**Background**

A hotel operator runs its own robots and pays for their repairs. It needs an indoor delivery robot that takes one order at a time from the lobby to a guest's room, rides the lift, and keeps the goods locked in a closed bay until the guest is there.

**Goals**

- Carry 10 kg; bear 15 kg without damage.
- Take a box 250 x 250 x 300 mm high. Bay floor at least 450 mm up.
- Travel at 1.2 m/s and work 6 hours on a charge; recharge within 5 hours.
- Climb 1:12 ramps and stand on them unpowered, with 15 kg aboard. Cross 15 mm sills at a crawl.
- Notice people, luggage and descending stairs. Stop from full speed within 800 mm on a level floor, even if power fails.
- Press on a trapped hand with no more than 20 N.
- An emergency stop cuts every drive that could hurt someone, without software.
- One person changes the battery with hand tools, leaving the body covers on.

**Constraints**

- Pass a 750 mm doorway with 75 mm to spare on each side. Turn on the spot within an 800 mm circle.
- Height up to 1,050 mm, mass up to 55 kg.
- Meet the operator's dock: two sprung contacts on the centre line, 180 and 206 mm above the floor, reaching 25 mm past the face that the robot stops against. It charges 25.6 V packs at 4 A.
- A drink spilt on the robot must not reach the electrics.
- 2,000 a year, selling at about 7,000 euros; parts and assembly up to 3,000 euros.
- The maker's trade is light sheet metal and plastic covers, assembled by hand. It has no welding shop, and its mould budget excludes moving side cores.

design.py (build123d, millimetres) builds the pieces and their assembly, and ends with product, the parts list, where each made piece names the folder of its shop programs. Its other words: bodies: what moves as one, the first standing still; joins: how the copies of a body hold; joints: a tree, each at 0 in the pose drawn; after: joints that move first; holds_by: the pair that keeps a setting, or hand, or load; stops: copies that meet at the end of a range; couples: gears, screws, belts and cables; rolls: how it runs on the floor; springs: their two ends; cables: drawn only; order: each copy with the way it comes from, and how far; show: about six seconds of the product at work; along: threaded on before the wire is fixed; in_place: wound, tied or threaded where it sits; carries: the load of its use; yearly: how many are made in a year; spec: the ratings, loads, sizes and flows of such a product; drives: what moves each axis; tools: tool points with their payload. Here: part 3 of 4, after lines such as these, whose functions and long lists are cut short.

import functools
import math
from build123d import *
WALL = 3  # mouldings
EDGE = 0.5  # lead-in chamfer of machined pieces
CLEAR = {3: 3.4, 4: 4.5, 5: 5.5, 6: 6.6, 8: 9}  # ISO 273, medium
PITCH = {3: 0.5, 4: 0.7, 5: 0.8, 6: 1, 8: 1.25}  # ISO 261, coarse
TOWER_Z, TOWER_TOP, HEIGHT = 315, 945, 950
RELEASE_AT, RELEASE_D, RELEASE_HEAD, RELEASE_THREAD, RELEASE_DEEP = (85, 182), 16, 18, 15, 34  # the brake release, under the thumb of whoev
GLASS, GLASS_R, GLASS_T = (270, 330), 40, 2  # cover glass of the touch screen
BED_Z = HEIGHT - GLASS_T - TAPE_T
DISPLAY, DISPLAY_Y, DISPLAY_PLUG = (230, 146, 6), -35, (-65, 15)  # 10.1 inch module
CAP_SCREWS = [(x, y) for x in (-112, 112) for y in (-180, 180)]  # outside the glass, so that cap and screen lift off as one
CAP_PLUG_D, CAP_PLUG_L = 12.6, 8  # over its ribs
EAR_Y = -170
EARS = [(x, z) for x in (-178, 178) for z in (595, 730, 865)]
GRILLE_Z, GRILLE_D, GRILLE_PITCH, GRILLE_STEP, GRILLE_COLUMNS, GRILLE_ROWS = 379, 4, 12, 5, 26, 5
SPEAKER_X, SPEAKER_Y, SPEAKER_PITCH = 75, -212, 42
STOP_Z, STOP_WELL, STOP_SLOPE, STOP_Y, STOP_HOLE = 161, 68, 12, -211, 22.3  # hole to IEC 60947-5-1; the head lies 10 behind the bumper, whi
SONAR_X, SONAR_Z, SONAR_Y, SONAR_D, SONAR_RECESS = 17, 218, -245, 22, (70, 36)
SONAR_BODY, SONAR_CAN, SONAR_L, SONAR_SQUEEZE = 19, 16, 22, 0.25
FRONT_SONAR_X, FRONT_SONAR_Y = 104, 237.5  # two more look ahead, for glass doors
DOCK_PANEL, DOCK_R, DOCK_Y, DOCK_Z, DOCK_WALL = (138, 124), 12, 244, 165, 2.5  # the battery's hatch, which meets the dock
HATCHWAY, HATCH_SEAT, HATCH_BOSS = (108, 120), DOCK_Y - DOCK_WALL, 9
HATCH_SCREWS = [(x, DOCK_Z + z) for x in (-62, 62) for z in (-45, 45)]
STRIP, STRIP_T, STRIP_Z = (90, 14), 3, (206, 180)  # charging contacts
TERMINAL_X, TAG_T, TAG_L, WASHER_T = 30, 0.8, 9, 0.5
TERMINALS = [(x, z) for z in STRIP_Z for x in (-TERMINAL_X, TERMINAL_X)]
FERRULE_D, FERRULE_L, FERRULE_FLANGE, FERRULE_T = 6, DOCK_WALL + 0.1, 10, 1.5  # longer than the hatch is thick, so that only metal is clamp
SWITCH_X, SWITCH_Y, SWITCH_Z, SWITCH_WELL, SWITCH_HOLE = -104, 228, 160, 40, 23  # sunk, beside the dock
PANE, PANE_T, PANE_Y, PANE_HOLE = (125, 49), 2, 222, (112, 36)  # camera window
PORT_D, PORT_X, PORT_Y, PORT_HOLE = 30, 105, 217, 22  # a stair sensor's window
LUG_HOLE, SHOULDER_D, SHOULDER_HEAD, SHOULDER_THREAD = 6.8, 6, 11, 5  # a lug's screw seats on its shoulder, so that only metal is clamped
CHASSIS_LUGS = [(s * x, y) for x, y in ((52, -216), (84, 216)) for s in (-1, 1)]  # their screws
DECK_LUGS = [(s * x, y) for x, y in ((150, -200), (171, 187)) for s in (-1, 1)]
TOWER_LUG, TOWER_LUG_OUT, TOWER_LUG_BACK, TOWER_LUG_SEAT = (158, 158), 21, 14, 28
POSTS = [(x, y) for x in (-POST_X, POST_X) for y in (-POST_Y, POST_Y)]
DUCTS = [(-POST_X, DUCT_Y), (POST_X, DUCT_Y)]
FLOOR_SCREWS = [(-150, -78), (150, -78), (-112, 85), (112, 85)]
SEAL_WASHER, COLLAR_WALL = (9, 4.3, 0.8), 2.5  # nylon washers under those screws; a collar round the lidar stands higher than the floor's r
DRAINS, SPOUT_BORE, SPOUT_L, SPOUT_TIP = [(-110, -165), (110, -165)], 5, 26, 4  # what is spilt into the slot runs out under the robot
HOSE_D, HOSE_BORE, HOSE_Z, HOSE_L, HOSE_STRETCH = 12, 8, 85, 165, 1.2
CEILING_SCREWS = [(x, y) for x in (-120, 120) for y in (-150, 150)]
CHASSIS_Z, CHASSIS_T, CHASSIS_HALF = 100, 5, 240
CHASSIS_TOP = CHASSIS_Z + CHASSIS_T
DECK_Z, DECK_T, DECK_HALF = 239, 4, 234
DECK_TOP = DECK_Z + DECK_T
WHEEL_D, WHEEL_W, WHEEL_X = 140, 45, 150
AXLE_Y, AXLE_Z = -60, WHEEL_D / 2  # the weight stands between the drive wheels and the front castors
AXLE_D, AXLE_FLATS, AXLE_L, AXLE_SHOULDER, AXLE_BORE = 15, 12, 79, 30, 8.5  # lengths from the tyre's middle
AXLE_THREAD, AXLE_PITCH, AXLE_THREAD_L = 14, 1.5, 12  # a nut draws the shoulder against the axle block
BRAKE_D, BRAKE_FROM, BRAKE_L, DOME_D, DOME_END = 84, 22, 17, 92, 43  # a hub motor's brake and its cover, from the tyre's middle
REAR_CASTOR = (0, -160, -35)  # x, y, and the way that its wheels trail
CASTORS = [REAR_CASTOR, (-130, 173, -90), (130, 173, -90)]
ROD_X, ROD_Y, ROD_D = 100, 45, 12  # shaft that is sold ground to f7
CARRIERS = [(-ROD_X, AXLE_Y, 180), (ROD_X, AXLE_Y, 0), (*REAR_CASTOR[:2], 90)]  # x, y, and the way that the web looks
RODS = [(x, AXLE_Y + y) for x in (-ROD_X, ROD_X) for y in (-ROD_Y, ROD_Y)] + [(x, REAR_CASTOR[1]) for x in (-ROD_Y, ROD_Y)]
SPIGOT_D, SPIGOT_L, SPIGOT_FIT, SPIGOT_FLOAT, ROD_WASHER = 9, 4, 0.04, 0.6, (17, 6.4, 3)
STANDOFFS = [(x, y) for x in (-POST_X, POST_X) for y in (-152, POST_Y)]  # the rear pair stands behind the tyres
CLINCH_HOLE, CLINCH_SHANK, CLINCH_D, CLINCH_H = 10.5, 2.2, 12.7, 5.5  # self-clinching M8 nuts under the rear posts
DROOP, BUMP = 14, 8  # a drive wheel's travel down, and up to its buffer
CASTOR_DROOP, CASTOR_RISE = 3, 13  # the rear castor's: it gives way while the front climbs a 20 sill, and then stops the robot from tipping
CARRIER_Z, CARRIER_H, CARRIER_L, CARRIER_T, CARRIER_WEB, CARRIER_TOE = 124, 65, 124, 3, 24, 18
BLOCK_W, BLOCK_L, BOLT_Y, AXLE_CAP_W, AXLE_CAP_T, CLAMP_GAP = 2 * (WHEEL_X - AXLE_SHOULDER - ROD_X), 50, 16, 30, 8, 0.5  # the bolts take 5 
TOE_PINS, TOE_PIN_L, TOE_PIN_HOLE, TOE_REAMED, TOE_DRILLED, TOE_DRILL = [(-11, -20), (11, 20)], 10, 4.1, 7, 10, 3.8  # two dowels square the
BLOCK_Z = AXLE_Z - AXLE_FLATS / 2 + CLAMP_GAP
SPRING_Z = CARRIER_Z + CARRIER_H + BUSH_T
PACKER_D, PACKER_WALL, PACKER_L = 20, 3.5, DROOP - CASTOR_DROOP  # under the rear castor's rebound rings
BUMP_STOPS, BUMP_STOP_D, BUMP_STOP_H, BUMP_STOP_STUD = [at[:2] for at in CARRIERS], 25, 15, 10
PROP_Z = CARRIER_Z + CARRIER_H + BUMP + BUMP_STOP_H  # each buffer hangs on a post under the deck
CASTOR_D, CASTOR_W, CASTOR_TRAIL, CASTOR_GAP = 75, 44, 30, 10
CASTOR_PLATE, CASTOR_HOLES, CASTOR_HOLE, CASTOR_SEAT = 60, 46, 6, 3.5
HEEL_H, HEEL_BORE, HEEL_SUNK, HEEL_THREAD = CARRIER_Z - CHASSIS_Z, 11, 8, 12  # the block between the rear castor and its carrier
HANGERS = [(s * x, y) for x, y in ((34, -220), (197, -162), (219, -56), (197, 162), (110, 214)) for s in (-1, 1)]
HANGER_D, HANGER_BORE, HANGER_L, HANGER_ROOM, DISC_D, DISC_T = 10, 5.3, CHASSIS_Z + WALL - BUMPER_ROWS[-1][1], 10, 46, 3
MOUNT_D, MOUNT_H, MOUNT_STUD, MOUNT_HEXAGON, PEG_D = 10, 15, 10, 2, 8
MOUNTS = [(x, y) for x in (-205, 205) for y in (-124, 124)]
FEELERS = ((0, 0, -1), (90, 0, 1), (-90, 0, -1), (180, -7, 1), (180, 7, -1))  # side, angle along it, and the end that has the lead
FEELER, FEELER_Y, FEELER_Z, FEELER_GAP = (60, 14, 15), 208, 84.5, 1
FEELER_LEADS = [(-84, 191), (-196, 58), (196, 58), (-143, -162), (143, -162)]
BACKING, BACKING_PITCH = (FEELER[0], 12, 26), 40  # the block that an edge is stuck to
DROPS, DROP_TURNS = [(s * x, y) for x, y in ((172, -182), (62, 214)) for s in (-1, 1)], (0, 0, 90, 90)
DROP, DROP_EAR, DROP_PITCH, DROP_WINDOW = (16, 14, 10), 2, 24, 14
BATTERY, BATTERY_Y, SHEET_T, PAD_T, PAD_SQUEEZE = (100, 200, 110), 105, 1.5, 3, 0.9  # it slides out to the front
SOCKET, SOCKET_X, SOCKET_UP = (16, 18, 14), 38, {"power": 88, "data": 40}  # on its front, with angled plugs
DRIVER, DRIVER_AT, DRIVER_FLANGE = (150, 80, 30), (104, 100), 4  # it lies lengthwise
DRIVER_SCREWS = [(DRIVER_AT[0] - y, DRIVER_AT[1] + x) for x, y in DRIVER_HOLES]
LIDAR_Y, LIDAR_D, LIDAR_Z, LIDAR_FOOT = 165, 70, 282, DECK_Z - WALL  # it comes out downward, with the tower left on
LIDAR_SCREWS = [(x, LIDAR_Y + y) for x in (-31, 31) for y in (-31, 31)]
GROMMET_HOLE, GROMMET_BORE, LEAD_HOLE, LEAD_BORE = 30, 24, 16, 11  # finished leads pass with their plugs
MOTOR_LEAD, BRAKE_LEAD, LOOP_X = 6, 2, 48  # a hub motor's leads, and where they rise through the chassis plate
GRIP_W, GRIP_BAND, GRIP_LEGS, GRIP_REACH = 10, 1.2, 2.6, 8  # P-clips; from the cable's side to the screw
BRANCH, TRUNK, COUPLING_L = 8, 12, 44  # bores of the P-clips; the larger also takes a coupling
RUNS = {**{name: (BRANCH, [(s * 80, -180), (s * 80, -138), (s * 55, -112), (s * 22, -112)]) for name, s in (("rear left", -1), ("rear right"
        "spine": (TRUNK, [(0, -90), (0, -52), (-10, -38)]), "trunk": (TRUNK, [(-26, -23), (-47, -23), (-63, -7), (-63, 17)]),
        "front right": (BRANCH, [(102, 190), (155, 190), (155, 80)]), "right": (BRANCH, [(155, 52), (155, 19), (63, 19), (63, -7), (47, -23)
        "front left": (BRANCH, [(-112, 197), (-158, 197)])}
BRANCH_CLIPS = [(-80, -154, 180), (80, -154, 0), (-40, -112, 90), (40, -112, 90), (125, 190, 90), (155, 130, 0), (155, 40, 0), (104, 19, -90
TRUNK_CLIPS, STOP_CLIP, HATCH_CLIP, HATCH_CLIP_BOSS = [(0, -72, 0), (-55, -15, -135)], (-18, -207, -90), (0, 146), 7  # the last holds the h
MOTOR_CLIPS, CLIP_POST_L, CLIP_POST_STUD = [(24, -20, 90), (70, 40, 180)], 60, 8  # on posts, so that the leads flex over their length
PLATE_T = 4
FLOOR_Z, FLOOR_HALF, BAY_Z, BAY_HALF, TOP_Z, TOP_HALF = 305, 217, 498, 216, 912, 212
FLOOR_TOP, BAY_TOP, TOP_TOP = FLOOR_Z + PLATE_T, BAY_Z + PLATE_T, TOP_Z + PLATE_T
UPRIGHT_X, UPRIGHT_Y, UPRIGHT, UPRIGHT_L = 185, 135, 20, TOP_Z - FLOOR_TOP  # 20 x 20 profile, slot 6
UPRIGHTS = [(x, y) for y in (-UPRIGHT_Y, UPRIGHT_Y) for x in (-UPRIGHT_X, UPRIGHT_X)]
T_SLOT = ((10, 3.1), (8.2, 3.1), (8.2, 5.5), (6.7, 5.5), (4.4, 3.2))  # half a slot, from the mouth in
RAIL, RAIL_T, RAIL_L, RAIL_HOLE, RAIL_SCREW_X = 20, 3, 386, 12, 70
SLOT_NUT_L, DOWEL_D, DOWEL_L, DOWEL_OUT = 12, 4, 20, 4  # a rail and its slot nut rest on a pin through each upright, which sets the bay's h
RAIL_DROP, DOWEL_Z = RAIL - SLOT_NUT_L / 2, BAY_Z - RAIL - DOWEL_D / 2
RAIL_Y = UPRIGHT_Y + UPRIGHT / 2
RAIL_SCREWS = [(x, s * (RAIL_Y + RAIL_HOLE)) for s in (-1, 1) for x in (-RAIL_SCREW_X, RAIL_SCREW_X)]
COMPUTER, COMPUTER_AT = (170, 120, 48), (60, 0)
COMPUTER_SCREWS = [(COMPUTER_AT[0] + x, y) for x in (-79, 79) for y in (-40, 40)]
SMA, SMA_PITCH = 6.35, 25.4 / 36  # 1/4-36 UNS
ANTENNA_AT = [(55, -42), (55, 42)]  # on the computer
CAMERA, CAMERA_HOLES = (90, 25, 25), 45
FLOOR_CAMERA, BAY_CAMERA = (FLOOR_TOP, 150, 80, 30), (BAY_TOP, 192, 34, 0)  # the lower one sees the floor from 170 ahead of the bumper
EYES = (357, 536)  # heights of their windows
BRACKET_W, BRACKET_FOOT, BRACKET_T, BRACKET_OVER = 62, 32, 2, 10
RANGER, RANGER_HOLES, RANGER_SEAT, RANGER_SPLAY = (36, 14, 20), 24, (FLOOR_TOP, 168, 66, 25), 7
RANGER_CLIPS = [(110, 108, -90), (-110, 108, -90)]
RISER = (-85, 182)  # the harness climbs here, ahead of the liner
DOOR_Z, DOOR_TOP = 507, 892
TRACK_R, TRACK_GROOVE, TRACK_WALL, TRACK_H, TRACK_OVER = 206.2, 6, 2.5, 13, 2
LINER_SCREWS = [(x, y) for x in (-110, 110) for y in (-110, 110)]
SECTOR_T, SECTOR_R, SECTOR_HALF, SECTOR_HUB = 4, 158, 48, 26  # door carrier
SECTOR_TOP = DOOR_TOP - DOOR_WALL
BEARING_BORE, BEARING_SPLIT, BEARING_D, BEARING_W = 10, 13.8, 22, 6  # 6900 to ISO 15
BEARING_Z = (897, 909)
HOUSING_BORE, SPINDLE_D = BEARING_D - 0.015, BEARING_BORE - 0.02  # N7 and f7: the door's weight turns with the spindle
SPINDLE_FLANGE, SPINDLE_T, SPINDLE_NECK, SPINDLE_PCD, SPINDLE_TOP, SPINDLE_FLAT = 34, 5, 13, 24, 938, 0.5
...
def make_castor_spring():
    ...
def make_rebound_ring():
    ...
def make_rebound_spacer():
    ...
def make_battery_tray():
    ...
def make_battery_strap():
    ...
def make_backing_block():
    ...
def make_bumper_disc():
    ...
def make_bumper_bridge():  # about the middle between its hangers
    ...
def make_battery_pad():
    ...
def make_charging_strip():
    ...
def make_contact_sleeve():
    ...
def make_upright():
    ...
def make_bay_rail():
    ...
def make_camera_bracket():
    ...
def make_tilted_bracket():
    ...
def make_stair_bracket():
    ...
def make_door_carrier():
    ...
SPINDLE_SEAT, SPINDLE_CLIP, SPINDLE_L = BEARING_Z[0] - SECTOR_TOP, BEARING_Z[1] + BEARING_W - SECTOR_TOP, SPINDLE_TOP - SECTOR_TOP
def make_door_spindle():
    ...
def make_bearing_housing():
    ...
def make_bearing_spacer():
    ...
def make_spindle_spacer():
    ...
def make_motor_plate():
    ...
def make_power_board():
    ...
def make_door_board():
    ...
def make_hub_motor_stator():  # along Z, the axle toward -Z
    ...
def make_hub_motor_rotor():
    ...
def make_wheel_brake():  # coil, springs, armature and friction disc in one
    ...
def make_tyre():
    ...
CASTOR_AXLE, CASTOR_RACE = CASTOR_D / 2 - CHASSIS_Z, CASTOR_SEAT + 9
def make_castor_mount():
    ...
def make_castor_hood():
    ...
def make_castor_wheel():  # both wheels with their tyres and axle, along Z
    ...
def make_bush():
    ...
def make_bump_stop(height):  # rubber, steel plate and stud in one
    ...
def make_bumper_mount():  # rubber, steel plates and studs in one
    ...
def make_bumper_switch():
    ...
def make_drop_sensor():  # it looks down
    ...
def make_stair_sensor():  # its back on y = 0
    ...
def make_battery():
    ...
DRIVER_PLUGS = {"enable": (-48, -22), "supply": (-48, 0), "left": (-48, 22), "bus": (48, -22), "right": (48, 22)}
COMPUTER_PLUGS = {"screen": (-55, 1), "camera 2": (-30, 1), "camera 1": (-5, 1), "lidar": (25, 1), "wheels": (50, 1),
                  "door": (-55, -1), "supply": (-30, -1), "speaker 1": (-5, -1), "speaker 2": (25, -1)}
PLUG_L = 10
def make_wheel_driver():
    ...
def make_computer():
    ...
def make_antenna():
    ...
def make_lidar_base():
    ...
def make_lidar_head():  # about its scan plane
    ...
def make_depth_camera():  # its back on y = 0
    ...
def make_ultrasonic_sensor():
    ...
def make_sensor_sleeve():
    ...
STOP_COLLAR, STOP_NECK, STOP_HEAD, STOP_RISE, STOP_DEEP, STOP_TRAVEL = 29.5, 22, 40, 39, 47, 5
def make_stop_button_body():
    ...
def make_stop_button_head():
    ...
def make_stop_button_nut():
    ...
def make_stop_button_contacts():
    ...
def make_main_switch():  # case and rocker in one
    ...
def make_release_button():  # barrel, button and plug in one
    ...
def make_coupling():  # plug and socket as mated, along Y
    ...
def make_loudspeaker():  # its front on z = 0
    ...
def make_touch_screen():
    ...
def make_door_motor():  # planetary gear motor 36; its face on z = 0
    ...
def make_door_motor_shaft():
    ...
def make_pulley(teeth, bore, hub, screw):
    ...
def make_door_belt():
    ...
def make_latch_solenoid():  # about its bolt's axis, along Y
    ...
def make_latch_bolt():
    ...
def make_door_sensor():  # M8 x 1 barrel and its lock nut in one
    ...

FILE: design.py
def make_grommet(panel, d=GROMMET_HOLE, inside=GROMMET_BORE):
    bore, hole, barb, rim = inside / 2, d / 2, d / 2 + 1, d / 2 + 2.5
    with BuildPart() as grommet:
        revolve(outline(((bore, -2), (barb, -2, 1), (barb, 0), (hole, 0), (hole, panel), (rim, panel), (rim, panel + 2, 1), (bore, panel + 2))), axis=Axis.Z)
    return grommet.part


@functools.cache
def make_cable_grip(d):  # P-clip on z = 0; the cable runs along Y, and the screw lies toward +x
    loop, screw = d / 2 + GRIP_BAND, d / 2 + GRIP_REACH
    with BuildPart() as grip:
        with BuildSketch(Plane.XZ):
            Rectangle(screw + GRIP_W / 2, GRIP_LEGS, align=Align.MIN)
            with Locations((0, loop)):
                Circle(loop)
                Circle(d / 2, mode=Mode.SUBTRACT)
        extrude(amount=GRIP_W / 2, both=True)
        with Locations((screw, 0)):
            Hole(CLEAR[4] / 2)
    return grip.part


def make_cap_plug():
    rib, root = CAP_PLUG_D / 2, CAP_PLUG_D / 2 - 0.8
    ribs = [p for z in range(-CAP_PLUG_L, 0, 2) for p in ((root, z), (rib, z + 1), (rib, z + 2))]
    with BuildPart() as plug:
        revolve(outline(((0, -CAP_PLUG_L), *ribs, (0, 0))), axis=Axis.Z)
    return plug.part


def make_ring_terminal():  # the wire leaves toward -x
    with BuildPart() as terminal:
        add(ring(5.7, 3.2, TAG_T))
        add(span((-TAG_L, -2), (-1.4, 1.4), (0, TAG_T)))
        with Locations(Pos(-TAG_L, 0, 1.7) * Rot(0, 90, 0)):
            add(ring(3.3, 1.8, 5))
    return terminal.part


def make_circlip():
    with BuildPart() as clip:
        add(ring(13.2, CLIP_GROOVE, 1))
        Box(3, 20, 3, align=(Align.CENTER, Align.MAX, Align.CENTER), mode=Mode.SUBTRACT)
    return clip.part


HEADS = {"ISO7380": (1.9, 0.55, 0.4), "ISO4762": (1.625, 1, 0.1), "ISO7045": (1.87, 0.8, 0.4), "TAPPING": (1.9, 0.83, 0.35)}  # across, high and edge, in diameters


@functools.cache
def make_screw(kind, d, length):
    across, high, edge = (share * d for share in HEADS[kind])
    with BuildPart() as screw:
        revolve(outline(((0, -length), (0.4 * d, -length), (d / 2, 0.1 * d - length), (d / 2, 0), (across / 2, 0), (across / 2, high, edge), (0, high))), axis=Axis.Z)
        with BuildSketch(Plane.XY.offset(high)):
            RegularPolygon(0.32 * d, 6, major_radius=False)
        extrude(amount=-0.6 * high, mode=Mode.SUBTRACT)
    return screw.part


def make_castor_screw(length):  # ISO 4017 M5
    with BuildPart() as screw:
        with BuildSketch():
            RegularPolygon(4, 6, major_radius=False, rotation=30)
        extrude(amount=3.5)
        Cylinder(2.5, length, align=DOWN)
    return screw.part


def make_shoulder_screw():  # its head bears on z = 0
    with BuildPart() as screw:
        revolve(outline(((0, -WALL - SHOULDER_THREAD), (2 - EDGE, -WALL - SHOULDER_THREAD), (2, EDGE - WALL - SHOULDER_THREAD), (2, -WALL), (SHOULDER_D / 2, -WALL), (SHOULDER_D / 2, 0),
                         (SHOULDER_HEAD / 2, 0), (SHOULDER_HEAD / 2, 2, 1), (0, 2))), axis=Axis.Z)
        with BuildSketch(Plane.XY.offset(2)):
            RegularPolygon(1.5, 6, major_radius=False)
        extrude(amount=-2.5, mode=Mode.SUBTRACT)
    return screw.part


def make_set_screw(d, length):
    with BuildPart() as screw:
        Cylinder(d / 2, length, align=DOWN)
        with BuildSketch():
            RegularPolygon(d / 4, 6, major_radius=False)
        extrude(amount=-2, mode=Mode.SUBTRACT)
    return screw.part


@functools.cache
def make_hexagon_post(d, flats, height, stud):  # male-female
    with BuildPart() as post:
        with BuildSketch():
            RegularPolygon(flats / 2, 6, major_radius=False)
        extrude(amount=height)
        Cylinder(d / 2, stud, align=DOWN)
        with Locations((0, 0, height)):
            Cylinder(d / 2, 2 * d, align=DOWN, mode=Mode.SUBTRACT)
    return post.part


def make_nut(d, flats, hexagon, collar=0):
    with BuildPart() as nut:
        with BuildSketch():
            RegularPolygon(flats / 2, 6, major_radius=False)
        extrude(amount=hexagon)
        Cylinder(flats / 2 - 0.5, hexagon + collar, align=UP)
        Hole(d / 2)
    return nut.part


def make_clinch_nut():
    with BuildPart() as nut:
        Cylinder(CLINCH_D / 2, CLINCH_H, align=DOWN)
        Cylinder(CLINCH_HOLE / 2, CLINCH_SHANK, align=UP)
        Hole(4)  # M8
    return nut.part


def make_dowel(length):
    with BuildPart() as pin:
        Cylinder(DOWEL_D / 2, length, align=UP)
        chamfer(pin.edges().filter_by(GeomType.CIRCLE), 0.4)
    return pin.part


def make_slot_nut():  # M5, for slot 6; about the upright's axis, in the slot that looks to +x
    lip = T_SLOT[1][0]
    with BuildPart() as nut:
        extrude(outline(((4.8, -3.2), (6.8, -5.2), (lip, -5.2), (lip, -2.95), (9.6, -2.95), (9.6, 2.95), (lip, 2.95), (lip, 5.2), (6.8, 5.2), (4.8, 3.2)), Plane.XY), amount=SLOT_NUT_L / 2, both=True)
        with Locations(Plane.YZ):
            Hole(2.5)
    return nut.part


# ================================================================ assembly
FLIP, TO_REAR, TO_FRONT, ALONG_X = Rot(180, 0, 0), Rot(90, 0, 0), Rot(-90, 0, 0), Rot(0, 90, 0)
TURNS = (Rot(0, 0, 180), Rot(0, 0, 0))  # left, right; or rear, front
SET_Z = PULLEY_Z + PULLEY_HUB / 2
BATTERY_AT, DRIVER_ON = Pos(0, BATTERY_Y, CHASSIS_TOP + SHEET_T), Pos(*DRIVER_AT, CHASSIS_TOP) * Rot(0, 0, 90)
SONARS = [Pos(s * x, y, SONAR_Z) * turn for x, y, turn in ((SONAR_X, SONAR_Y, TO_REAR), (FRONT_SONAR_X, FRONT_SONAR_Y, TO_FRONT)) for s in (-1, 1)]
EDGES = [on_side(quarter, angle) * Pos(0, FEELER_Y, FEELER_Z) for quarter, angle, _ in FEELERS]

CAMERAS = [Pos(0, heel, z) * Rot(-tilt, 0, 0) * Pos(0, 0, up) * Rot(0, roll, 0) for (z, heel, up, tilt), roll in ((FLOOR_CAMERA, 180), (BAY_CAMERA, 0))]
RANGERS = [at * Rot(-RANGER_SEAT[3], 0, 0) * Pos(0, 0, RANGER_SEAT[2]) * Rot(0, roll, 0) for at, roll in zip(RANGER_FEET, (0, 180))]
TAG_Y = DOCK_Y - FERRULE_L - FERRULE_T
HATCH_GRIP = Pos(HATCH_CLIP[0], HATCH_SEAT - HATCH_CLIP_BOSS, HATCH_CLIP[1]) * TO_REAR * Rot(0, 0, -90) * Pos(-TRUNK / 2 - GRIP_REACH, 0)
STOP_GRIP = Pos(*STOP_CLIP[:2], CHASSIS_TOP) * Rot(0, 0, STOP_CLIP[2])
CHARGE_COUPLING, STOP_COUPLING = (at * Pos(0, 0, TRUNK / 2 + GRIP_BAND) for at in (HATCH_GRIP, STOP_GRIP))
CLIP_POST_TOP = CHASSIS_TOP + CLIP_POST_L


def spots(points, z, turn=Location()):
    return [Pos(x, y, z) * turn for x, y in points]


def clipped(clips, z):
    return [Pos(x, y, z) * Rot(0, 0, side) for x, y, side in clips]


if __name__ == "__main__":
    m3x6, m4x8, m4x12 = make_screw("ISO7045", 3, 6), make_screw("ISO7380", 4, 8), make_screw("ISO7380", 4, 12)
    m5x8, m6x16, tapping = make_screw("ISO7380", 5, 8), make_screw("ISO7380", 6, 16), make_screw("TAPPING", 2.9, 9.5)
    rod, standoff, post, upright, rail, slot_nut = make_guide_rod(), make_standoff(), make_slot_post(), make_upright(), make_bay_rail(), make_slot_nut()
    carrier, block, axle_cap, bush, spring, rebound = make_wheel_carrier(), make_axle_block(), make_axle_cap(), make_bush(), make_suspension_spring(), make_rebound_ring()
    stator, rotor, tyre = make_hub_motor_stator(), make_hub_motor_rotor(), make_tyre()
    mount, hood, castor_wheel, board_post = make_castor_mount(), make_castor_hood(), make_castor_wheel(), make_hexagon_post(3, 5.5, PCB_RISE, PCB_STUD)
    shoulder_screw, cap_seal, seam_tape, disc = make_shoulder_screw(), make_cap_seal(), make_seam_tape(), make_bumper_disc()
    carriers, m3_washer = [Pos(x, y) * Rot(0, 0, turn) for x, y, turn in CARRIERS], ring(7, 3.2, WASHER_T)
    hubs = [at * Pos(WHEEL_X - ROD_X, 0, AXLE_Z) * ALONG_X for at in carriers[:2]]
    swivels = [Pos(x, y, CHASSIS_Z) * Rot(0, 0, trail) for x, y, trail in CASTORS]
    bolts, heel_bolts = [(x, AXLE_Y + y) for x in (-ROD_X, ROD_X) for y in (-BOLT_Y, BOLT_Y)], [(x, REAR_CASTOR[1]) for x in (-BOLT_Y, BOLT_Y)]
    tags = [Pos(x, TAG_Y - (TAG_T if x < 0 else WASHER_T), z) * TO_REAR for x, z in TERMINALS]
    cap_z = AXLE_Z - AXLE_FLATS / 2 - AXLE_CAP_T
    board_posts = spots(corners(POWER_PCB, POWER_AT), CHASSIS_TOP) + spots(corners(DOOR_PCB, DOOR_PCB_AT), FLOOR_TOP)
    stop = Pos(0, STOP_Y, STOP_Z) * TO_REAR
    slots = [Pos(x, y, BAY_Z - RAIL_DROP) * Rot(0, 0, math.copysign(90, y)) for x, y in UPRIGHTS]
    assembly = Compound(children=[
        Pos(0, 0, CHASSIS_Z) * make_chassis_plate(),  # Chassis plate-1
        *[Pos(x, y, CHASSIS_Z) * mount for x, y, _ in CASTORS],  # Castor mount
        *[at * hood for at in swivels],  # Castor hood
        *[at * Pos(CASTOR_TRAIL, 0, CASTOR_AXLE) * TO_REAR * castor_wheel for at in swivels],  # Castor wheel
        *[at * make_castor_screw(8) for at in spots(CASTOR_SCREWS[4:], CHASSIS_Z - CASTOR_SEAT, FLIP)],  # Castor screw
        *[at * rod for at in spots(RODS, CHASSIS_TOP)],  # Guide rod
        *[at * ring(*ROD_WASHER) for at in spots(RODS, CHASSIS_Z, FLIP)],  # Rod washer
        *[at * m6x16 for at in spots(RODS, CHASSIS_Z - ROD_WASHER[2], FLIP) + spots(RODS, DECK_TOP)],  # Rod screw
        *[at * standoff for at in spots(STANDOFFS, CHASSIS_TOP)],  # Standoff
        *[at * make_screw("ISO4762", 8, 16) for at in spots(STANDOFFS, CHASSIS_Z, FLIP) + spots(STANDOFFS[::2], DECK_TOP)],  # Standoff screw
        *[at * make_rebound_spacer() for at in spots(RODS[4:], CHASSIS_TOP)],  # Rebound spacer
        *[at * rebound for at in spots(RODS[:4], CHASSIS_TOP) + spots(RODS[4:], CHASSIS_TOP + PACKER_L)],  # Rebound ring
        *[at * Pos(0, 0, CARRIER_Z) * carrier for at in carriers],  # Wheel carrier
        *[Pos(x, y, z) * turn * bush for x, y in RODS for z, turn in ((CARRIER_Z, FLIP), (CARRIER_Z + CARRIER_H, Location()))],  # Guide bush
        *[at * Pos(0, 0, BLOCK_Z) * block for at in carriers[:2]],  # Axle block
        *[at * Pos(x, y, CARRIER_Z - TOE_REAMED) * make_dowel(TOE_PIN_L) for at in carriers[:2] for x, y in TOE_PINS],  # Toe pin
        *[at * Pos(0, 0, cap_z) * axle_cap for at in carriers[:2]],  # Axle cap
        *[at * make_screw("ISO4762", 6, 80) for at in spots(bolts, cap_z, FLIP)],  # Axle bolt
        Pos(*REAR_CASTOR[:2], CHASSIS_Z) * Rot(0, 0, 90) * make_castor_block(),  # Castor block-1
        *[at * make_screw("ISO4762", 6, 30) for at in spots(heel_bolts, CHASSIS_Z + HEEL_SUNK, FLIP)],  # Block bolt
        *[at * make_castor_screw(12) for at in spots(CASTOR_SCREWS[:4], CHASSIS_Z - CASTOR_SEAT, FLIP)],  # Block screw
        *[at * make_nut(6, 10, 5.2, 1.8) for at in spots(bolts + heel_bolts, CARRIER_Z + CARRIER_T)],  # Axle nut
        *[at * stator for at in hubs],  # Hub motor stator
        *[at * Pos(0, 0, BRAKE_FROM) * make_wheel_brake() for at in hubs],  # Wheel brake
        *[at * rotor for at in hubs],  # Hub motor rotor
        *[at * tyre for at in hubs],  # Tyre
        *[at * Pos(0, 0, -AXLE_SHOULDER - BLOCK_W) * FLIP * Rot(0, 0, 30) * make_nut(AXLE_THREAD, 21, 7) for at in hubs],  # Hub nut
        *[at * spring for at in spots(RODS[:4], SPRING_Z)],  # Suspension spring
        *[at * make_castor_spring() for at in spots(RODS[4:], SPRING_Z)],  # Castor spring
        *[at * make_buffer_post() for at in spots(BUMP_STOPS, PROP_Z)],  # Buffer post
        *[at * make_bump_stop(BUMP_STOP_H) for at in spots(BUMP_STOPS[:2], PROP_Z)],  # Bump stop
        Pos(*BUMP_STOPS[2], PROP_Z) * make_bump_stop(BUMP_STOP_H + BUMP - CASTOR_RISE),  # Castor buffer-1
        *[at * make_screw("ISO7380", 6, 12) for at in spots(BUMP_STOPS, DECK_TOP)],  # Buffer screw
        Pos(0, BATTERY_Y, CHASSIS_TOP) * make_battery_tray(),  # Battery tray-1
        *[at * make_screw("ISO7380", 4, 6) for at in spots(BATTERY_SCREWS[:2], CHASSIS_TOP + SHEET_T)],  # Tray screw
        BATTERY_AT * make_battery(),  # Battery-1
        BATTERY_AT * Pos(0, 0, BATTERY[2]) * make_battery_pad(),  # Battery pad-1
        BATTERY_AT * make_battery_strap(),  # Battery strap-1
        *[at * m4x8 for at in spots(BATTERY_SCREWS[2:], CHASSIS_TOP + 2 * SHEET_T)],  # Strap screw
        DRIVER_ON * make_wheel_driver(),  # Wheel driver-1
        *[at * m4x8 for at in spots(DRIVER_SCREWS, CHASSIS_TOP + DRIVER_FLANGE)],  # Driver screw
        *[at * board_post for at in board_posts],  # Board post
        Pos(*POWER_AT, CHASSIS_TOP + PCB_RISE) * make_power_board(),  # Power board-1
        Pos(*DOOR_PCB_AT, FLOOR_TOP + PCB_RISE) * make_door_board(),  # Door board-1
        *[at * Pos(0, 0, PCB_RISE + PCB_T) * m3x6 for at in board_posts],  # Board screw
        Pos(0, 0, DECK_Z) * make_deck(),  # Deck-1
        *[at * make_clinch_nut() for at in spots(POSTS[::2], DECK_Z)],  # Clinch nut
        *[at * make_grommet(DECK_T) for at in spots(DUCTS, DECK_Z)],  # Deck grommet
        Pos(0, LIDAR_Y, LIDAR_FOOT) * make_lidar_base(),  # Lidar base-1
        Pos(0, LIDAR_Y, LIDAR_Z) * make_lidar_head(),  # Lidar head-1
        *[at * m3x6 for at in spots(LIDAR_SCREWS, LIDAR_FOOT, FLIP)],  # Foot screw
        *[at * Pos(0, 0, CHASSIS_Z) * make_backing_block() for at in BACKINGS],  # Backing block
        *[at * make_bumper_switch() for at in EDGES],  # Bumper switch
        *[at * make_screw("ISO4762", 4, 30) for at in spots(FEELER_SCREWS, CHASSIS_Z - BACKING[2], FLIP)],  # Switch screw
        *[at * make_grommet(CHASSIS_T, LEAD_HOLE, LEAD_BORE) for at in spots(FEELER_LEADS + DRAINS, CHASSIS_Z)],  # Lead grommet
        *[Pos(*at, CHASSIS_TOP) * Rot(0, 0, turn) * make_drop_sensor() for at, turn in zip(DROPS, DROP_TURNS)],  # Drop sensor
        *[at * m3x6 for at in spots(DROP_SCREWS, CHASSIS_TOP + DROP_EAR)],  # Drop screw
        *[at * make_cable_grip(BRANCH) for at in clipped(BRANCH_CLIPS, CHASSIS_TOP) + clipped(MOTOR_CLIPS, CLIP_POST_TOP)],  # Cable grip
        *[at * make_cable_grip(TRUNK) for at in [*clipped(TRUNK_CLIPS, CHASSIS_TOP), STOP_GRIP, HATCH_GRIP]],  # Trunk grip
        *[at * make_screw("ISO7380", 4, 6) for at in spots(CLIP_SCREWS, CHASSIS_TOP + GRIP_LEGS)],  # Clip screw
        *[at * make_hexagon_post(4, 7, CLIP_POST_L, CLIP_POST_STUD) for at in spots(CLIP_POSTS, CHASSIS_TOP)],  # Clip post
        STOP_COUPLING * make_coupling(),  # Stop coupling-1
        CHARGE_COUPLING * make_coupling(),  # Charge coupling-1
        HATCH_GRIP * Pos(TRUNK / 2 + GRIP_REACH, 0, GRIP_LEGS) * tapping,  # Coupling screw-1
        *[at * make_cable_grip(SENSOR_LEAD) for at in clipped([(0, CROSSING_Y, -90)], TOP_TOP) + clipped(RANGER_CLIPS, FLOOR_TOP)],  # Lead grip
        *[at * Pos(0, 0, GRIP_LEGS) * m4x8 for at in spots(CLIP_POSTS, CLIP_POST_TOP) + spots([CROSSING_SCREW], TOP_TOP) + spots(clip_screws(RANGER_CLIPS, SENSOR_LEAD), FLOOR_TOP)],  # Grip screw
        *[at * make_stop_pin() for at in spots(BUFFERS, TOP_Z)],  # Stop pin
        *[at * m6x16 for at in spots(BUFFERS, TOP_TOP)],  # Pin screw
        Pos(0, 0, 0) * make_rear_base_shell(),  # Rear base shell-1
        stop * make_stop_button_body(),  # Emergency stop body-1
        stop * make_stop_button_head(),  # Emergency stop head-1
        stop * Pos(0, 0, -WALL) * FLIP * make_stop_button_nut(),  # Emergency stop nut-1
        stop * make_stop_button_contacts(),  # Emergency stop contacts-1
        *[at * make_ultrasonic_sensor() for at in SONARS],  # Ultrasonic sensor
        *[at * make_sensor_sleeve() for at in SONARS],  # Sensor sleeve
        Pos(0, 0, 0) * make_front_base_shell(),  # Front base shell-1
        Pos(0, 0, 0) * make_battery_hatch(),  # Battery hatch-1
        *[Pos(x, DOCK_Y, z) * TO_FRONT * tapping for x, z in HATCH_SCREWS],  # Hatch screw
        *[Pos(0, DOCK_Y, z) * TO_FRONT * make_charging_strip() for z in STRIP_Z],  # Charging strip
        *[Pos(x, DOCK_Y, z) * TO_FRONT * make_contact_sleeve() for x, z in TERMINALS],  # Contact sleeve
        *[Pos(-TERMINAL_X, TAG_Y, z) * TO_REAR * TURNS[0] * make_ring_terminal() for z in STRIP_Z],  # Ring terminal
        *[Pos(TERMINAL_X, TAG_Y, z) * TO_REAR * m3_washer for z in STRIP_Z],  # Strip washer
        *[at * m3_washer for at in tags],  # Spring washer
        *[at * Pos(0, 0, WASHER_T) * make_screw("ISO7045", 3, 8) for at in tags],  # Terminal screw
        Pos(SWITCH_X, SWITCH_Y, SWITCH_Z) * TO_FRONT * make_main_switch(),  # Main switch-1
        *[at * shoulder_screw for at in spots(CHASSIS_LUGS, CHASSIS_Z - WALL, FLIP) + spots(DECK_LUGS, DECK_Z - WALL, FLIP)],  # Base screw
        *[at * make_bumper_mount() for at in spots(MOUNTS, CHASSIS_Z)],  # Bumper mount
        *[at * ring(PEG_D, 4, MOUNT_STUD) for at in spots(MOUNTS, CHASSIS_Z - MOUNT_H, FLIP)],  # Bumper peg
        Pos(0, 0, 0) * make_bumper(),  # Bumper-1
        *[at * ring(HANGER_D, HANGER_BORE, HANGER_L) for at in spots(HANGERS, CHASSIS_Z, FLIP)],  # Bumper hanger
        *[at * disc for at in spots(HANGERS[2:], CHASSIS_Z - HANGER_L, FLIP)],  # Bumper disc
        Pos(0, HANGERS[1][1], CHASSIS_Z - HANGER_L - DISC_T) * make_bumper_bridge(),  # Bumper bridge-1
        *[at * make_screw("ISO7380", 5, 30) for at in spots(HANGERS, CHASSIS_Z - HANGER_L - DISC_T, FLIP)],  # Hanger screw
        Pos(0, 0, 0) * make_slot_floor(),  # Slot floor-1
        *[at * ring(HOSE_D, HOSE_BORE, HOSE_L) for at in spots(DRAINS, HOSE_Z)],  # Drain hose
        *[at * ring(*SEAL_WASHER) for at in spots(FLOOR_SCREWS, DECK_TOP + WALL)],  # Floor washer
        *[at * m4x8 for at in spots(FLOOR_SCREWS, DECK_TOP + WALL + SEAL_WASHER[2])],  # Floor screw
        *[at * post for at in spots(POSTS, DECK_TOP)],  # Slot post
        Pos(0, 0, 0) * make_slot_ceiling(),  # Slot ceiling-1
        *[at * m4x8 for at in spots(CEILING_SCREWS, FLOOR_Z - WALL, FLIP)],  # Ceiling screw
        Pos(0, 0, FLOOR_Z) * make_tower_floor(),  # Tower floor-1
        *[at * make_screw("ISO4762", 8, 80) for at in spots(POSTS, FLOOR_TOP)],  # Post bolt
        *[at * make_grommet(PLATE_T) for at in spots(DUCTS, FLOOR_Z) + spots([RISER], BAY_Z) + spots([RISER, RELEASE_AT], TOP_Z)],  # Tower grommet
        *[at * upright for at in spots(UPRIGHTS, FLOOR_TOP)],  # Upright
        *[at * m6x16 for at in spots(UPRIGHTS, FLOOR_Z, FLIP) + spots(UPRIGHTS, TOP_TOP)],  # Upright screw
        Pos(*COMPUTER_AT, FLOOR_TOP) * make_computer(),  # Computer-1
        *[at * m4x8 for at in spots(COMPUTER_SCREWS, FLOOR_TOP + WALL)],  # Computer screw
        *[Pos(*COMPUTER_AT) * at * make_antenna() for at in spots(ANTENNA_AT, FLOOR_TOP + COMPUTER[2])],  # Antenna
        Pos(0, FLOOR_CAMERA[1], FLOOR_TOP) * make_tilted_bracket(),  # Tilted bracket-1
        Pos(0, BAY_CAMERA[1], BAY_TOP) * make_camera_bracket(),  # Camera bracket-1
        *[at * make_depth_camera() for at in CAMERAS],  # Depth camera
        *[at * Pos(s * holes / 2, -BRACKET_T) * TO_REAR * m3x6 for seats, holes in ((CAMERAS, CAMERA_HOLES), (RANGERS, RANGER_HOLES)) for at in seats for s in (-1, 1)],  # Camera screw
        *[at * m4x8 for z, points in (*BRACKET_SCREWS.items(), (FLOOR_TOP, RANGER_SCREWS)) for at in spots(points, z + BRACKET_T)],  # Bracket screw
        *[at * make_stair_bracket() for at in RANGER_FEET],  # Stair bracket
        *[at * make_stair_sensor() for at in RANGERS],  # Stair sensor
        *[at * Pos(UPRIGHT / 2 + DOWEL_OUT - DOWEL_L, 0, DOWEL_Z + RAIL_DROP - BAY_Z) * ALONG_X * make_dowel(DOWEL_L) for at in slots],  # Rail pin
        *[at * slot_nut for at in slots],  # Slot nut
        *[turn * Pos(0, RAIL_Y, BAY_Z) * Rot(0, 180, 0) * rail for turn in TURNS],  # Bay rail
        *[at * Pos(UPRIGHT / 2 + RAIL_T, 0, 0) * ALONG_X * m5x8 for at in slots],  # Rail screw
        Pos(0, 0, BAY_Z) * make_bay_plate(),  # Bay plate-1
        *[at * m4x8 for at in spots(RAIL_SCREWS, BAY_Z - RAIL_T, FLIP)],  # Bay screw
        Pos(0, 0, BAY_TOP) * make_door_track(),  # Door track-1
        *[at * m4x8 for at in spots(TRACK_SCREWS, BAY_TOP + TRACK_WALL)],  # Track screw
        Pos(0, 0, 0) * make_bay_liner(),  # Bay liner-1
        Pos(0, 0, 0) * make_bay_roof(),  # Bay roof-1
        *[at * make_screw("TAPPING", 2.9, 13) for at in spots(LINER_SCREWS, BAY_Z, FLIP)],  # Liner screw
        Pos(0, 0, TOP_Z) * make_top_plate(),  # Top plate-1
        Pos(0, 0, TOP_Z) * make_bearing_housing(),  # Bearing housing-1
        *[at * m4x12 for at in spots(HOUSING_SCREWS, TOP_TOP)],  # Housing screw
        *[Pos(0, 0, z) * ring(BEARING_D, BEARING_SPLIT + 0.1, BEARING_W) for z in BEARING_Z],  # Door bearing outer ring
        *[Pos(0, 0, z) * ring(BEARING_SPLIT, BEARING_BORE, BEARING_W) for z in BEARING_Z],  # Door bearing inner ring
        Pos(0, 0, BEARING_Z[0] + BEARING_W) * make_bearing_spacer(),  # Bearing spacer-1
        Pos(0, 0, BEARING_Z[0] + BEARING_W) * make_spindle_spacer(),  # Spindle spacer-1
        Pos(0, 0, SECTOR_TOP) * make_door_spindle(),  # Door spindle-1
        Pos(0, 0, SECTOR_TOP + SPINDLE_CLIP) * make_circlip(),  # Circlip-1
        Pos(0, 0, SECTOR_TOP - SECTOR_T) * make_door_carrier(),  # Door carrier-1
        *[at * m4x8 for at in spots(SPINDLE_SCREWS, SECTOR_TOP - SECTOR_T, FLIP)],  # Spindle screw
        Pos(0, 0, 0) * make_door_panel(),  # Door panel-1
        *[at * m4x8 for at in spots(DOOR_SCREWS, DOOR_TOP)],  # Door screw
        Pos(0, 0, PULLEY_Z) * make_pulley(DOOR_TEETH, BEARING_BORE, 33, 5),  # Door pulley-1
        Pos(SPINDLE_D / 2 - SPINDLE_FLAT + 10, 0, SET_Z) * ALONG_X * make_set_screw(5, 10),  # Door set screw-1
        Pos(0, MOTOR_Y, TOP_TOP) * make_motor_plate(),  # Motor plate-1
        Pos(0, MOTOR_Y, TOP_TOP) * make_door_motor(),  # Door motor-1
        Pos(0, MOTOR_Y, TOP_TOP) * make_door_motor_shaft(),  # Door motor shaft-1
        *[Pos(0, MOTOR_Y) * at * m3x6 for at in spots(MOTOR_SCREWS, TOP_TOP + BRACKET_T)],  # Motor screw
        *[at * m4x8 for at in spots(TENSION_SCREWS, TOP_TOP + BRACKET_T)],  # Tension screw
        Pos(0, MOTOR_Y, PULLEY_Z) * make_pulley(MOTOR_TEETH, MOTOR_SHAFT, 16, 4),  # Motor pulley-1
        Pos(MOTOR_FLAT + 5, MOTOR_Y, SET_Z) * ALONG_X * make_set_screw(4, 5),  # Motor set screw-1
        Pos(0, 0, PULLEY_Z + PULLEY_HUB + PULLEY_FLANGE + PULLEY_FACE / 2) * make_door_belt(),  # Door belt-1
        Pos(0, LATCH_Y, LATCH_Z) * make_latch_solenoid(),  # Latch solenoid-1
        Pos(0, LATCH_Y, LATCH_Z) * make_latch_bolt(),  # Latch bolt-1
        *[at * m4x8 for at in spots(LATCH_SCREWS, TOP_TOP)],  # Latch screw
        *[at * ring(BUFFER_D, BUFFER_BORE, BUFFER_H) for at in spots(BUFFERS, TOP_Z - BUFFER_H)],  # Door buffer
        *[at * make_door_sensor() for at in spots(SENSORS, SECTOR_TOP + SENSOR_GAP)],  # Door sensor
        Pos(0, 0, 0) * make_rear_tower_shell(),  # Rear tower shell-1
        Pos(0, 0, 0) * make_door_border(),  # Door border-1
        *[Pos(x, EAR_Y + WALL, z) * TO_FRONT * tapping for x, z in EARS],  # Border screw
        *[Pos(x, SPEAKER_Y, GRILLE_Z) * TO_REAR * make_loudspeaker() for x in (-SPEAKER_X, SPEAKER_X)],  # Loudspeaker
        *[Pos(x, SPEAKER_Y + 1.5, z) * TO_FRONT * tapping for x, z in SPEAKER_SCREWS],  # Speaker screw
        Pos(0, 0, 0) * make_front_tower_shell(),  # Front tower shell-1
        *[Pos(0, PANE_Y, z) * TO_FRONT * make_camera_window() for z in EYES],  # Camera window
        *[Pos(x, PORT_Y, EYES[0]) * TO_FRONT * make_stair_window() for x in (-PORT_X, PORT_X)],  # Stair window
        *[at * shoulder_screw for at in spots(mirrored(*TOWER_LUG), TOP_TOP + WALL)],  # Tower screw
        *[turn * seam_tape for turn in TURNS],  # Seam tape
        Pos(0, 0, 0) * make_top_cap(),  # Top cap-1
        *[turn * cap_seal for turn in TURNS],  # Cap seal
        Pos(*RELEASE_AT, HEIGHT) * make_release_button(),  # Release button-1
        Pos(*RELEASE_AT, HEIGHT - WALL) * FLIP * make_nut(RELEASE_D, RELEASE_HEAD, 3),  # Release button nut-1
        *[at * m4x8 for at in spots(CAP_SCREWS, TOP_TOP + WALL)],  # Cap screw
        *[at * make_cap_plug() for at in spots(CAP_SCREWS, HEIGHT)],  # Cap plug
        Pos(0, 0, BED_Z) * make_screen_tape(),  # Screen tape-1
        Pos(0, 0, HEIGHT - GLASS_T) * make_touch_screen(),  # Touch screen-1
    ])


# ================================================================ product
def copies(name, last, first=1):
    return [f"{name}-{k}" for k in range(first, last + 1)]


def made(material, finish, *names, **more):
    return {name: {"folder": name.lower().replace(" ", "_"), "material": material, "finish": finish, **more} for name in names}


def standard(size, *names):
    return {name: {"bought": size} for name in names}


def unit(sold_as, material, finish, grams, threads=(), **more):
    return {"bought": sold_as, "material": material, "finish": finish, "grams": grams, **({"threads": threads} if threads else {}), **more}


def threads(d, points, start, end, male=False, pitch=None):
    return [{"male": male, "d": d, "pitch": pitch or PITCH[d], "from": [x, y, start], "to": [x, y, end]} for x, y in points]

ABOVE, BELOW, REAR, FRONT, RIGHT, CENTRE = (0, 0, 1), (0, 0, -1), (0, -1, 0), (0, 1, 0), (1, 0, 0), [(0, 0)]


def put(what, way=None, travel=30):
    return {"put": [what] if isinstance(what, str) else what, **({"from": way, "travel": travel} if way else {})}


def group(name, *steps):
    return {"group": name, "steps": steps}


def carrier_steps(k, name, *load):
    """A carrier is built aside with what it carries and with its rods, and lowered onto the chassis plate; only then are the rods screwed tight."""
    bushes, pair = copies("Guide bush", 4 * k, 4 * k - 3), lambda piece: copies(piece, 2 * k, 2 * k - 1)
    spacers = [put(copies("Rebound spacer", 2), BELOW)] if k == 3 else []
    return [group(name, put(f"Wheel carrier-{k}"), put(bushes[::2], BELOW), put(bushes[1::2], ABOVE), *load,
                  {"put": pair("Axle nut"), "path": [[0, 0, 15], [*polar(-40, CARRIERS[k - 1][2]), 0]]}, put(pair("Guide rod"), ABOVE, 100), put(pair("Rebound ring"), BELOW), *spacers),
            put(f"@{name}", ABOVE, 140), put(pair("Rod washer"), BELOW), put(pair("Rod screw"), BELOW)]


def wheel_steps(k, name):
    """The hub nut draws the axle home before the cap clamps it."""
    return [group(f"axle block {k}", put(f"Axle block-{k}"), put(copies("Toe pin", 2 * k, 2 * k - 1), ABOVE)),
            *carrier_steps(k, name, put(f"@axle block {k}", BELOW), put([f"{piece}-{k}" for piece in ("Hub motor stator", "Wheel brake", "Hub motor rotor", "Tyre")], BELOW, 90),
                           put(f"Hub nut-{k}", (*polar(-1, CARRIERS[k - 1][2]), 0)), put(f"Axle cap-{k}", BELOW, 70), put(copies("Axle bolt", 2 * k, 2 * k - 1), BELOW, 130))]


def edge_steps(k):
    return [group(f"safety edge {k}", put(f"Backing block-{k}"), put(f"Bumper switch-{k}", (*polar(1, 90 + sum(FEELERS[k - 1][:2])), 0))),
            put(f"@safety edge {k}", BELOW), put(copies("Switch screw", 2 * k, 2 * k - 1), BELOW, 40)]


def camera_steps(k, bracket, camera):
    ahead, behind = (tuple(Plane((CAMERAS + RANGERS)[k - 1]).y_dir * way) for way in (1, -1))
    return [group(f"camera {k}", put(bracket), put(camera, ahead), put(copies("Camera screw", 2 * k, 2 * k - 1), behind, 40)),
            put(f"@camera {k}", ABOVE, 60), put(copies("Bracket screw", 2 * k, 2 * k - 1), ABOVE, 100)]


def lead(d, *points, finish="black rubber", starts_on="frame"):
    """A cable along straight runs between these points, bent at each of them to 3.5 diameters."""
    points = [Vector(p) for p in points]
    ways = [(b - a).normalized() for a, b in zip(points, points[1:])]
    through = [(points[0], ways[0])]
    for corner, a, b in zip(points[1:], ways, ways[1:]):
        reach = 3.5 * d * tan(a.get_angle(b) / 2)
        through += [(corner - a * reach, a), (corner + b * reach, b)]
    through.append((points[-1], ways[-1]))
    return {"d": d, "finish": finish, "through": [[starts_on if k < 3 else "frame", tuple(p), tuple(way)] for k, (p, way) in enumerate(through)]}


def power_plug(name, z):
    """From a plug of the power board straight up to z; the two that follow do the same for the door board and the wheel driver."""
    x, y = (a + b for a, b in zip(POWER_AT, POWER_PLUGS[name]))
    return (x, y, CHASSIS_TOP + PCB_RISE + PCB_T), (x, y, z)


def door_plug(name, z):
    x, y = (a + b for a, b in zip(DOOR_PCB_AT, DOOR_PLUGS[name]))
    return (x, y, FLOOR_TOP + PCB_RISE + PCB_T), (x, y, z)


def driver_plug(name, z):
    x, y, top = (DRIVER_ON * Pos(*DRIVER_PLUGS[name], DRIVER[2] + PLUG_L)).position
    return (x, y, top), (x, y, z)


def computer_plug(name, out=25):
    x, side = COMPUTER_PLUGS[name]
    return [(COMPUTER_AT[0] + x, side * (COMPUTER[1] / 2 + PLUG_L + more), FLOOR_TOP + COMPUTER[2] / 2) for more in (0, out)]


def lane(hole, angle, z0, z1, off=6):
    """An upright run through a grommet, at that angle round its middle."""
    x, y = (a + b for a, b in zip(hole, polar(off, angle)))
    return (x, y, z0), (x, y, z1)


def back(run):
    return run[::-1]


def seen_from(place, *points):
    """Points that are given about a piece's own origin."""
    return [tuple((place * Pos(*point)).position) for point in points]


def to_board(d, plug, z, start, *way, **more):
    """A lead that leaves its unit along start, runs level at z through the points of way, and drops into a plug of the power board."""
    return lead(d, *start, *((x, y, z) for x, y in way), *back(power_plug(plug, z)), **more)


def beside(middle, off, angle):
    """A lead's corners in a bundle: so far off its middle, at that angle from its left toward its top, where it starts."""
    points = [Vector(p) for p in middle]
    ways = [(b - a).normalized() for a, b in zip(points, points[1:])]
    left, up = polar(off, angle)
    shift, found = Vector(0, 0, 1).cross(ways[0]) * left + Vector(0, 0, up), []
    for point, a, b in zip(points, ways[:1] + ways, ways + ways[-1:]):
        mitre = shift.dot(b) / (1 + a.dot(b))
        found.append(tuple(point + shift - a * mitre))
        shift -= (a + b) * mitre
    return found


def harness(plug, z, start, *places, d=SENSOR_LEAD):
    """A lead of the base's harness. places: its runs, each with its angle in the clips, or None in their middle. After the last it rises to z and crosses to its plug."""
    way = []
    for name, angle in places:
        bore, run = RUNS[name]
        middle = [(x, y, CHASSIS_TOP + GRIP_BAND + bore / 2) for x, y in run] + [(*run[-1], z)] * (name == places[-1][0])
        way += beside(middle, 0 if angle is None else (bore - d) / 2, angle or 0)
    return lead(d, *start, *way, *back(power_plug(plug, z)))


def from_edge(k, *way):
    """From a safety edge up through its grommet, and on; the two that follow do the same for the other sensors."""
    end, hole = FEELERS[k - 1][2] * FEELER[0] / 2, FEELER_LEADS[k - 1]
    return [*seen_from(EDGES[k - 1], (end, 4), (1.5 * end, 4)), (*hole, FEELER_Z), (*hole, CHASSIS_TOP + 15), *way]


def from_drop(k, *way):
    return [*((*DROPS[k - 1], CHASSIS_TOP + DROP[2] + PLUG_L + up) for up in (0, 28)), *way]


def from_sonar(k, *way):
    return [*seen_from(SONARS[k - 1], *((0, 0, -SONAR_L - PLUG_L - out) for out in (0, 13))), *way]


def hub_leads(side, s, way, to_driver, to_brake):
    """Motor and brake leads leave the axle side by side, loop up through the chassis plate, and part after their clip."""
    middle = [(s * (WHEEL_X - AXLE_L), AXLE_Y, AXLE_Z), (s * LOOP_X, AXLE_Y, AXLE_Z), *((x, y, GRIP_Z) for x, y in ((s * LOOP_X, AXLE_Y), *way))]
    return [lead(MOTOR_LEAD, *beside(middle, s * BRAKE_LEAD / 2, 180), *to_driver, starts_on=f"{side} carrier"),
            lead(BRAKE_LEAD, *beside(middle, s * MOTOR_LEAD / 2, 0), *to_brake, starts_on=f"{side} carrier")]


def pack_lead(d, socket, plug, **more):
    x, y, z = seen_from(BATTERY_AT, (-SOCKET_X - SOCKET[0] / 2, (BATTERY[1] + SOCKET[1]) / 2, SOCKET_UP[socket]))[0]
    return to_board(d, plug, z, [(x, y, z)], (x - 28, y), **more)


HUB_MOTOR = "hub servo motor 140 x 45, 24 V 150 W, 5 N m, 9 N m peak, Hall sensors, 1024-line encoder and spring-applied brake 3 N m"
CASTOR = "twin-wheel castor 75 x 44 with soft polyurethane tyres, plate 60 x 60, 100 high, 60 kg"
STOP_BUTTON = "mushroom emergency stop button for a 22 mm hole, head 40, latching, twist release, 2 NC contacts 3 A"
RELEASE_BUTTON = "panel push button 16 mm, momentary, flush, 2 NO contacts 3 A, IP65, with keyed plug"
LIDAR = "360 degree lidar scanner with motor and encoder, 25 m, 10 Hz, 5 V 2 W, USB"
DOOR_MOTOR = "DC motor with planetary gearbox 100:1 and encoder, 36 mm, 24 V 1 A, 60 rpm, 3 N m"
SONAR = "ultrasonic sensor 40 kHz in a rubber sleeve, for a 19 mm hole, 12 V, RS485"
LATCH_UNIT = "solenoid bolt lock 24 V 5 W, stroke 8, spring return"
GROMMET = "push-in rubber grommet for a 30 mm hole, bore 24, 4 mm panel"
SIDES, CASTOR_NAMES = (("left", 1, -1), ("right", 2, 1)), ("rear castor", "left castor", "right castor")
CARRIER_NAMES = ("left", "right", "rear")
STRIP_TAG = TAG_Y - 1.7
CAMERA_LEAD = [(-CAMERA[0] / 2 - PLUG_L - out, CAMERA[1] / 2) for out in (15, 0)]
RANGER_LEAD = [(-RANGER[0] / 2 - PLUG_L - out, RANGER[1] / 2) for out in (0, 15)]
(STOP_IN, STOP_OUT), (CHARGE_IN, CHARGE_OUT) = (seen_from(at, (0, COUPLING_L / 2), (0, -COUPLING_L / 2)) for at in (STOP_COUPLING, CHARGE_COUPLING))
GRIP_Z, RUN_Z = (z + GRIP_BAND + BRANCH / 2 for z in (CLIP_POST_TOP, CHASSIS_TOP))
CROSSING_Z, RANGER_LEAD_Z = (z + GRIP_BAND + SENSOR_LEAD / 2 for z in (TOP_TOP, FLOOR_TOP))
SENSOR_TOP, SCREEN_Z = SECTOR_TOP + SENSOR_GAP + SENSOR_L, HEIGHT - GLASS_T - DISPLAY[2] - 3.5

product = {
    "name": "Hotel delivery robot",
    "yearly": 2000,
    "pieces": {
        **made("ABS", "white plastic", "Rear base shell", "Front base shell", "Slot floor", "Slot ceiling", "Rear tower shell", "Front tower shell"),
        **made("PP", "#6c7176 plastic", "Bumper"),
        **made("ABS V0", "white plastic", "Battery hatch"),
        **made("PC-ABS", "#75777b plastic", "Top cap"),
        **made("ABS", "#45484d plastic", "Door border"),
        **made("PC", "#0d1822 plastic", "Door panel"),
        **made("ABS", "#55595e plastic", "Bay liner", "Bay roof"),
        **made("acetal (POM)", "black plastic", "Door track"),
        **made("acrylic", "clear", "Camera window", "Stair window"),
        **made("mild steel S235", "black paint", "Chassis plate", "Deck"),
        **made("mild steel S235", "zinc steel", "Door carrier", "Motor plate"),
        **made("structural steel S355", "zinc steel", "Wheel carrier", "Axle cap", "Bumper disc", "Bumper bridge"),
        **made("galvanised steel DX51D", "zinc steel", "Battery tray", "Battery strap", "Camera bracket", "Tilted bracket", "Stair bracket"),
        **made("aluminium 5052-H32", "aluminium", "Tower floor", "Bay plate"),
        **made("aluminium 5052-H32", "black anodised aluminium", "Top plate"),
        **made("aluminium 6061-T6", "aluminium", "Standoff", "Slot post", "Stop pin", "Axle block", "Bearing housing", "Bearing spacer", "Spindle spacer",
               "Buffer post", "Castor block", "Rebound spacer", "Backing block"),
        **made("aluminium 6063-T6", "aluminium", "Upright", "Bay rail"),
        **made("hardened shaft steel", "steel", "Guide rod"),
        **made("stainless steel 303", "stainless steel", "Door spindle"),
        **made("spring steel", "steel", "Suspension spring", "Castor spring"),
        **made("rubber NR", "black rubber", "Rebound ring"),
        **made("foam", "black foam", "Battery pad", "Screen tape"),
        **made("brass C260", "nickel", "Charging strip"),
        **made("brass C360", "nickel", "Contact sleeve"),
        **made("FR4", "green", "Power board", "Door board"),
        "Hub motor stator": unit(HUB_MOTOR, "steel", "steel", 1400, threads(AXLE_THREAD, CENTRE, AXLE_THREAD_L - AXLE_L, -AXLE_L, True, AXLE_PITCH)),
        "Wheel brake": unit(HUB_MOTOR, "steel", "zinc steel", 550),
        "Hub motor rotor": unit(HUB_MOTOR, "aluminium", "black paint", 1250),
        "Tyre": unit(HUB_MOTOR, "rubber", "#34373a rubber", 250),
        "Castor mount": unit(CASTOR, "zinc steel", "zinc steel", 170),
        "Castor hood": unit(CASTOR, "PA6", "#5d6369 plastic", 60),
        "Castor wheel": unit(CASTOR, "PA6 and polyurethane", "#7d858d plastic", 130),
        "Guide bush": unit("flanged composite bush 12 x 14 x 9, flange 20", "mild steel strip with sintered bronze and PTFE lining", "tin-plated steel", 4),
        "Bump stop": unit("cylindrical rubber buffer 25 x 15, 70 Shore A, with an M6 x 10 stud", "rubber", "black rubber", 18, threads(6, CENTRE, 0, BUMP_STOP_STUD, True)),
        "Castor buffer": unit("cylindrical rubber buffer 25 x 10, 70 Shore A, with an M6 x 10 stud", "rubber", "black rubber", 15, threads(6, CENTRE, 0, BUMP_STOP_STUD, True)),
        "Bumper mount": unit("rubber anti-vibration bobbin 10 x 15, 45 Shore A, hexagon base, an M4 x 10 stud at each end", "rubber", "black rubber", 6,
                             threads(4, CENTRE, 0, MOUNT_STUD, True) + threads(4, CENTRE, -MOUNT_H, -MOUNT_H - MOUNT_STUD, True)),
        "Bumper peg": unit("nylon round spacer M4 x 10, threaded through, outside 8", "pa6", "white plastic", 0.43, threads(4, CENTRE, 0, MOUNT_STUD)),
        "Bumper hanger": unit("aluminium round spacer M5 x 18, plain, outside 10", "aluminium", "aluminium", 2.7),
        **{name: unit("low-head shoulder screw 6 x 3, M4 x 5, head 11, with locking patch", "steel", "blackened steel", 2.4, threads(4, CENTRE, -WALL, -WALL - SHOULDER_THREAD, True))
           for name in ("Base screw", "Tower screw")},
        "Cap seal": unit("EPDM edge seal with a hollow side bulb, for a 3 mm panel, self-adhesive, 430 long", "rubber EPDM", "#75777b rubber", 8),
        "Seam tape": unit("butyl sealing tape 20 x 1, self-adhesive, 45 long", "rubber", "black rubber", 1.2),
        "Door buffer": unit("rubber buffer sleeve for a 12 mm pin, 16 x 18", "rubber", "black rubber", 2),
        "Cap plug": unit("ribbed silicone plug for a 12 mm screw well", "silicone", "#75777b rubber", 1),
        "Bumper switch": unit("miniature safety edge 15 x 14, 60 long, self-adhesive, trips at 3 mm, stroke 8 mm, 8k2 end resistor", "rubber", "black rubber", 10),
        "Drop sensor": unit("infrared distance sensor 20 to 300 mm, 5 V 0.1 W, analogue output", "ABS", "black plastic", 4),
        "Stair sensor": unit("time-of-flight range sensor 0.1 to 8 m, 2 degree beam, 100 Hz, 12 V 0.5 W, RS485 and NPN switching output", "ABS", "black plastic", 10,
                             [{"male": False, "d": 3, "pitch": 0.5, "from": [s * RANGER_HOLES / 2, 0, 0], "to": [s * RANGER_HOLES / 2, 5, 0]} for s in (-1, 1)]),
        "Drain hose": unit("silicone hose 8 x 12, 165 long", "silicone", "white rubber", 12),
        "Battery": unit("LiFePO4 battery pack 25.6 V 15 Ah, 30 A, with blade fuse, BMS protection board, thermistor, charge gauge, on-off input and RS485", "ABS", "blue plastic", 3700),
        "Wheel driver": unit("two-channel hub servo driver 24 V, 2 x 15 A, 30 A peak, CAN, enable and quick-stop inputs", "aluminium", "black anodised aluminium", 430),
        "Computer": unit("fanless navigation computer 12 V 15 W with IMU, Wi-Fi, 4G, CAN, RS485 and audio amplifier", "aluminium", "black anodised aluminium", 950,
                         threads(SMA, ANTENNA_AT, COMPUTER[2], COMPUTER[2] + 6, True, SMA_PITCH)),
        "Antenna": unit("rod antenna 90 mm, SMA, Wi-Fi and 4G", "ABS", "black plastic", 10, threads(SMA, CENTRE, 0, 7, False, SMA_PITCH)),
        "Lidar base": unit(LIDAR, "ABS", "black plastic", 130),
        "Lidar head": unit(LIDAR, "PC", "black plastic", 60),
        "Depth camera": unit("stereo depth camera 90 x 25 x 25, USB 3, 5 V 2 W", "aluminium", "black anodised aluminium", 72,
                             [{"male": False, "d": 3, "pitch": 0.5, "from": [s * CAMERA_HOLES / 2, 0, 0], "to": [s * CAMERA_HOLES / 2, 5, 0]} for s in (-1, 1)]),
        "Ultrasonic sensor": unit(SONAR, "ABS", "black plastic", 8),
        "Sensor sleeve": unit(SONAR, "rubber", "black rubber", 1.7),
        "Emergency stop body": unit(STOP_BUTTON, "pa6", "black plastic", 14, threads(STOP_NECK, CENTRE, -13, -0.5, True, 1.5)),
        "Emergency stop head": unit(STOP_BUTTON, "pa6", "#c4122a plastic", 14),
        "Emergency stop nut": unit(STOP_BUTTON, "pa6", "grey plastic", 4, threads(STOP_NECK, CENTRE, 0, 6, False, 1.5)),
        "Emergency stop contacts": unit(STOP_BUTTON, "pa6", "grey plastic", 28),
        "Main switch": unit("round rocker switch, hole 23, on-off, 16 A 250 V", "pa6", "black plastic", 8.5),
        "Release button": unit(RELEASE_BUTTON, "stainless steel 304", "stainless steel", 17, threads(RELEASE_D, CENTRE, 0, -RELEASE_THREAD, True, 1)),
        "Release button nut": unit(RELEASE_BUTTON, "nickel brass", "nickel", 2.4, threads(RELEASE_D, CENTRE, 0, 3, False, 1)),
        "Stop coupling": unit("keyed in-line plug and socket, 12 across, 4 poles, 2 A", "pa6", "black plastic", 7),
        "Charge coupling": unit("keyed in-line plug and socket, 12 across, 2 poles, 10 A", "pa6", "black plastic", 7),
        "Ring terminal": unit("uninsulated crimp ring terminal M3, 1.5 mm2", "copper", "tin", 0.45),
        "Loudspeaker": unit("loudspeaker with a square frame 52, 4 ohm, 5 W", "steel", "black paint", 110),
        "Touch screen": unit("10.1 inch touch display bonded to a cover glass 270 x 330, USB-C, 4 W", "glass", "black glass", 720),
        "Door motor": unit(DOOR_MOTOR, "steel and zinc", "steel", 409, threads(3, MOTOR_SCREWS, 0, -7)),
        "Door motor shaft": unit(DOOR_MOTOR, "steel C45", "steel", 11),
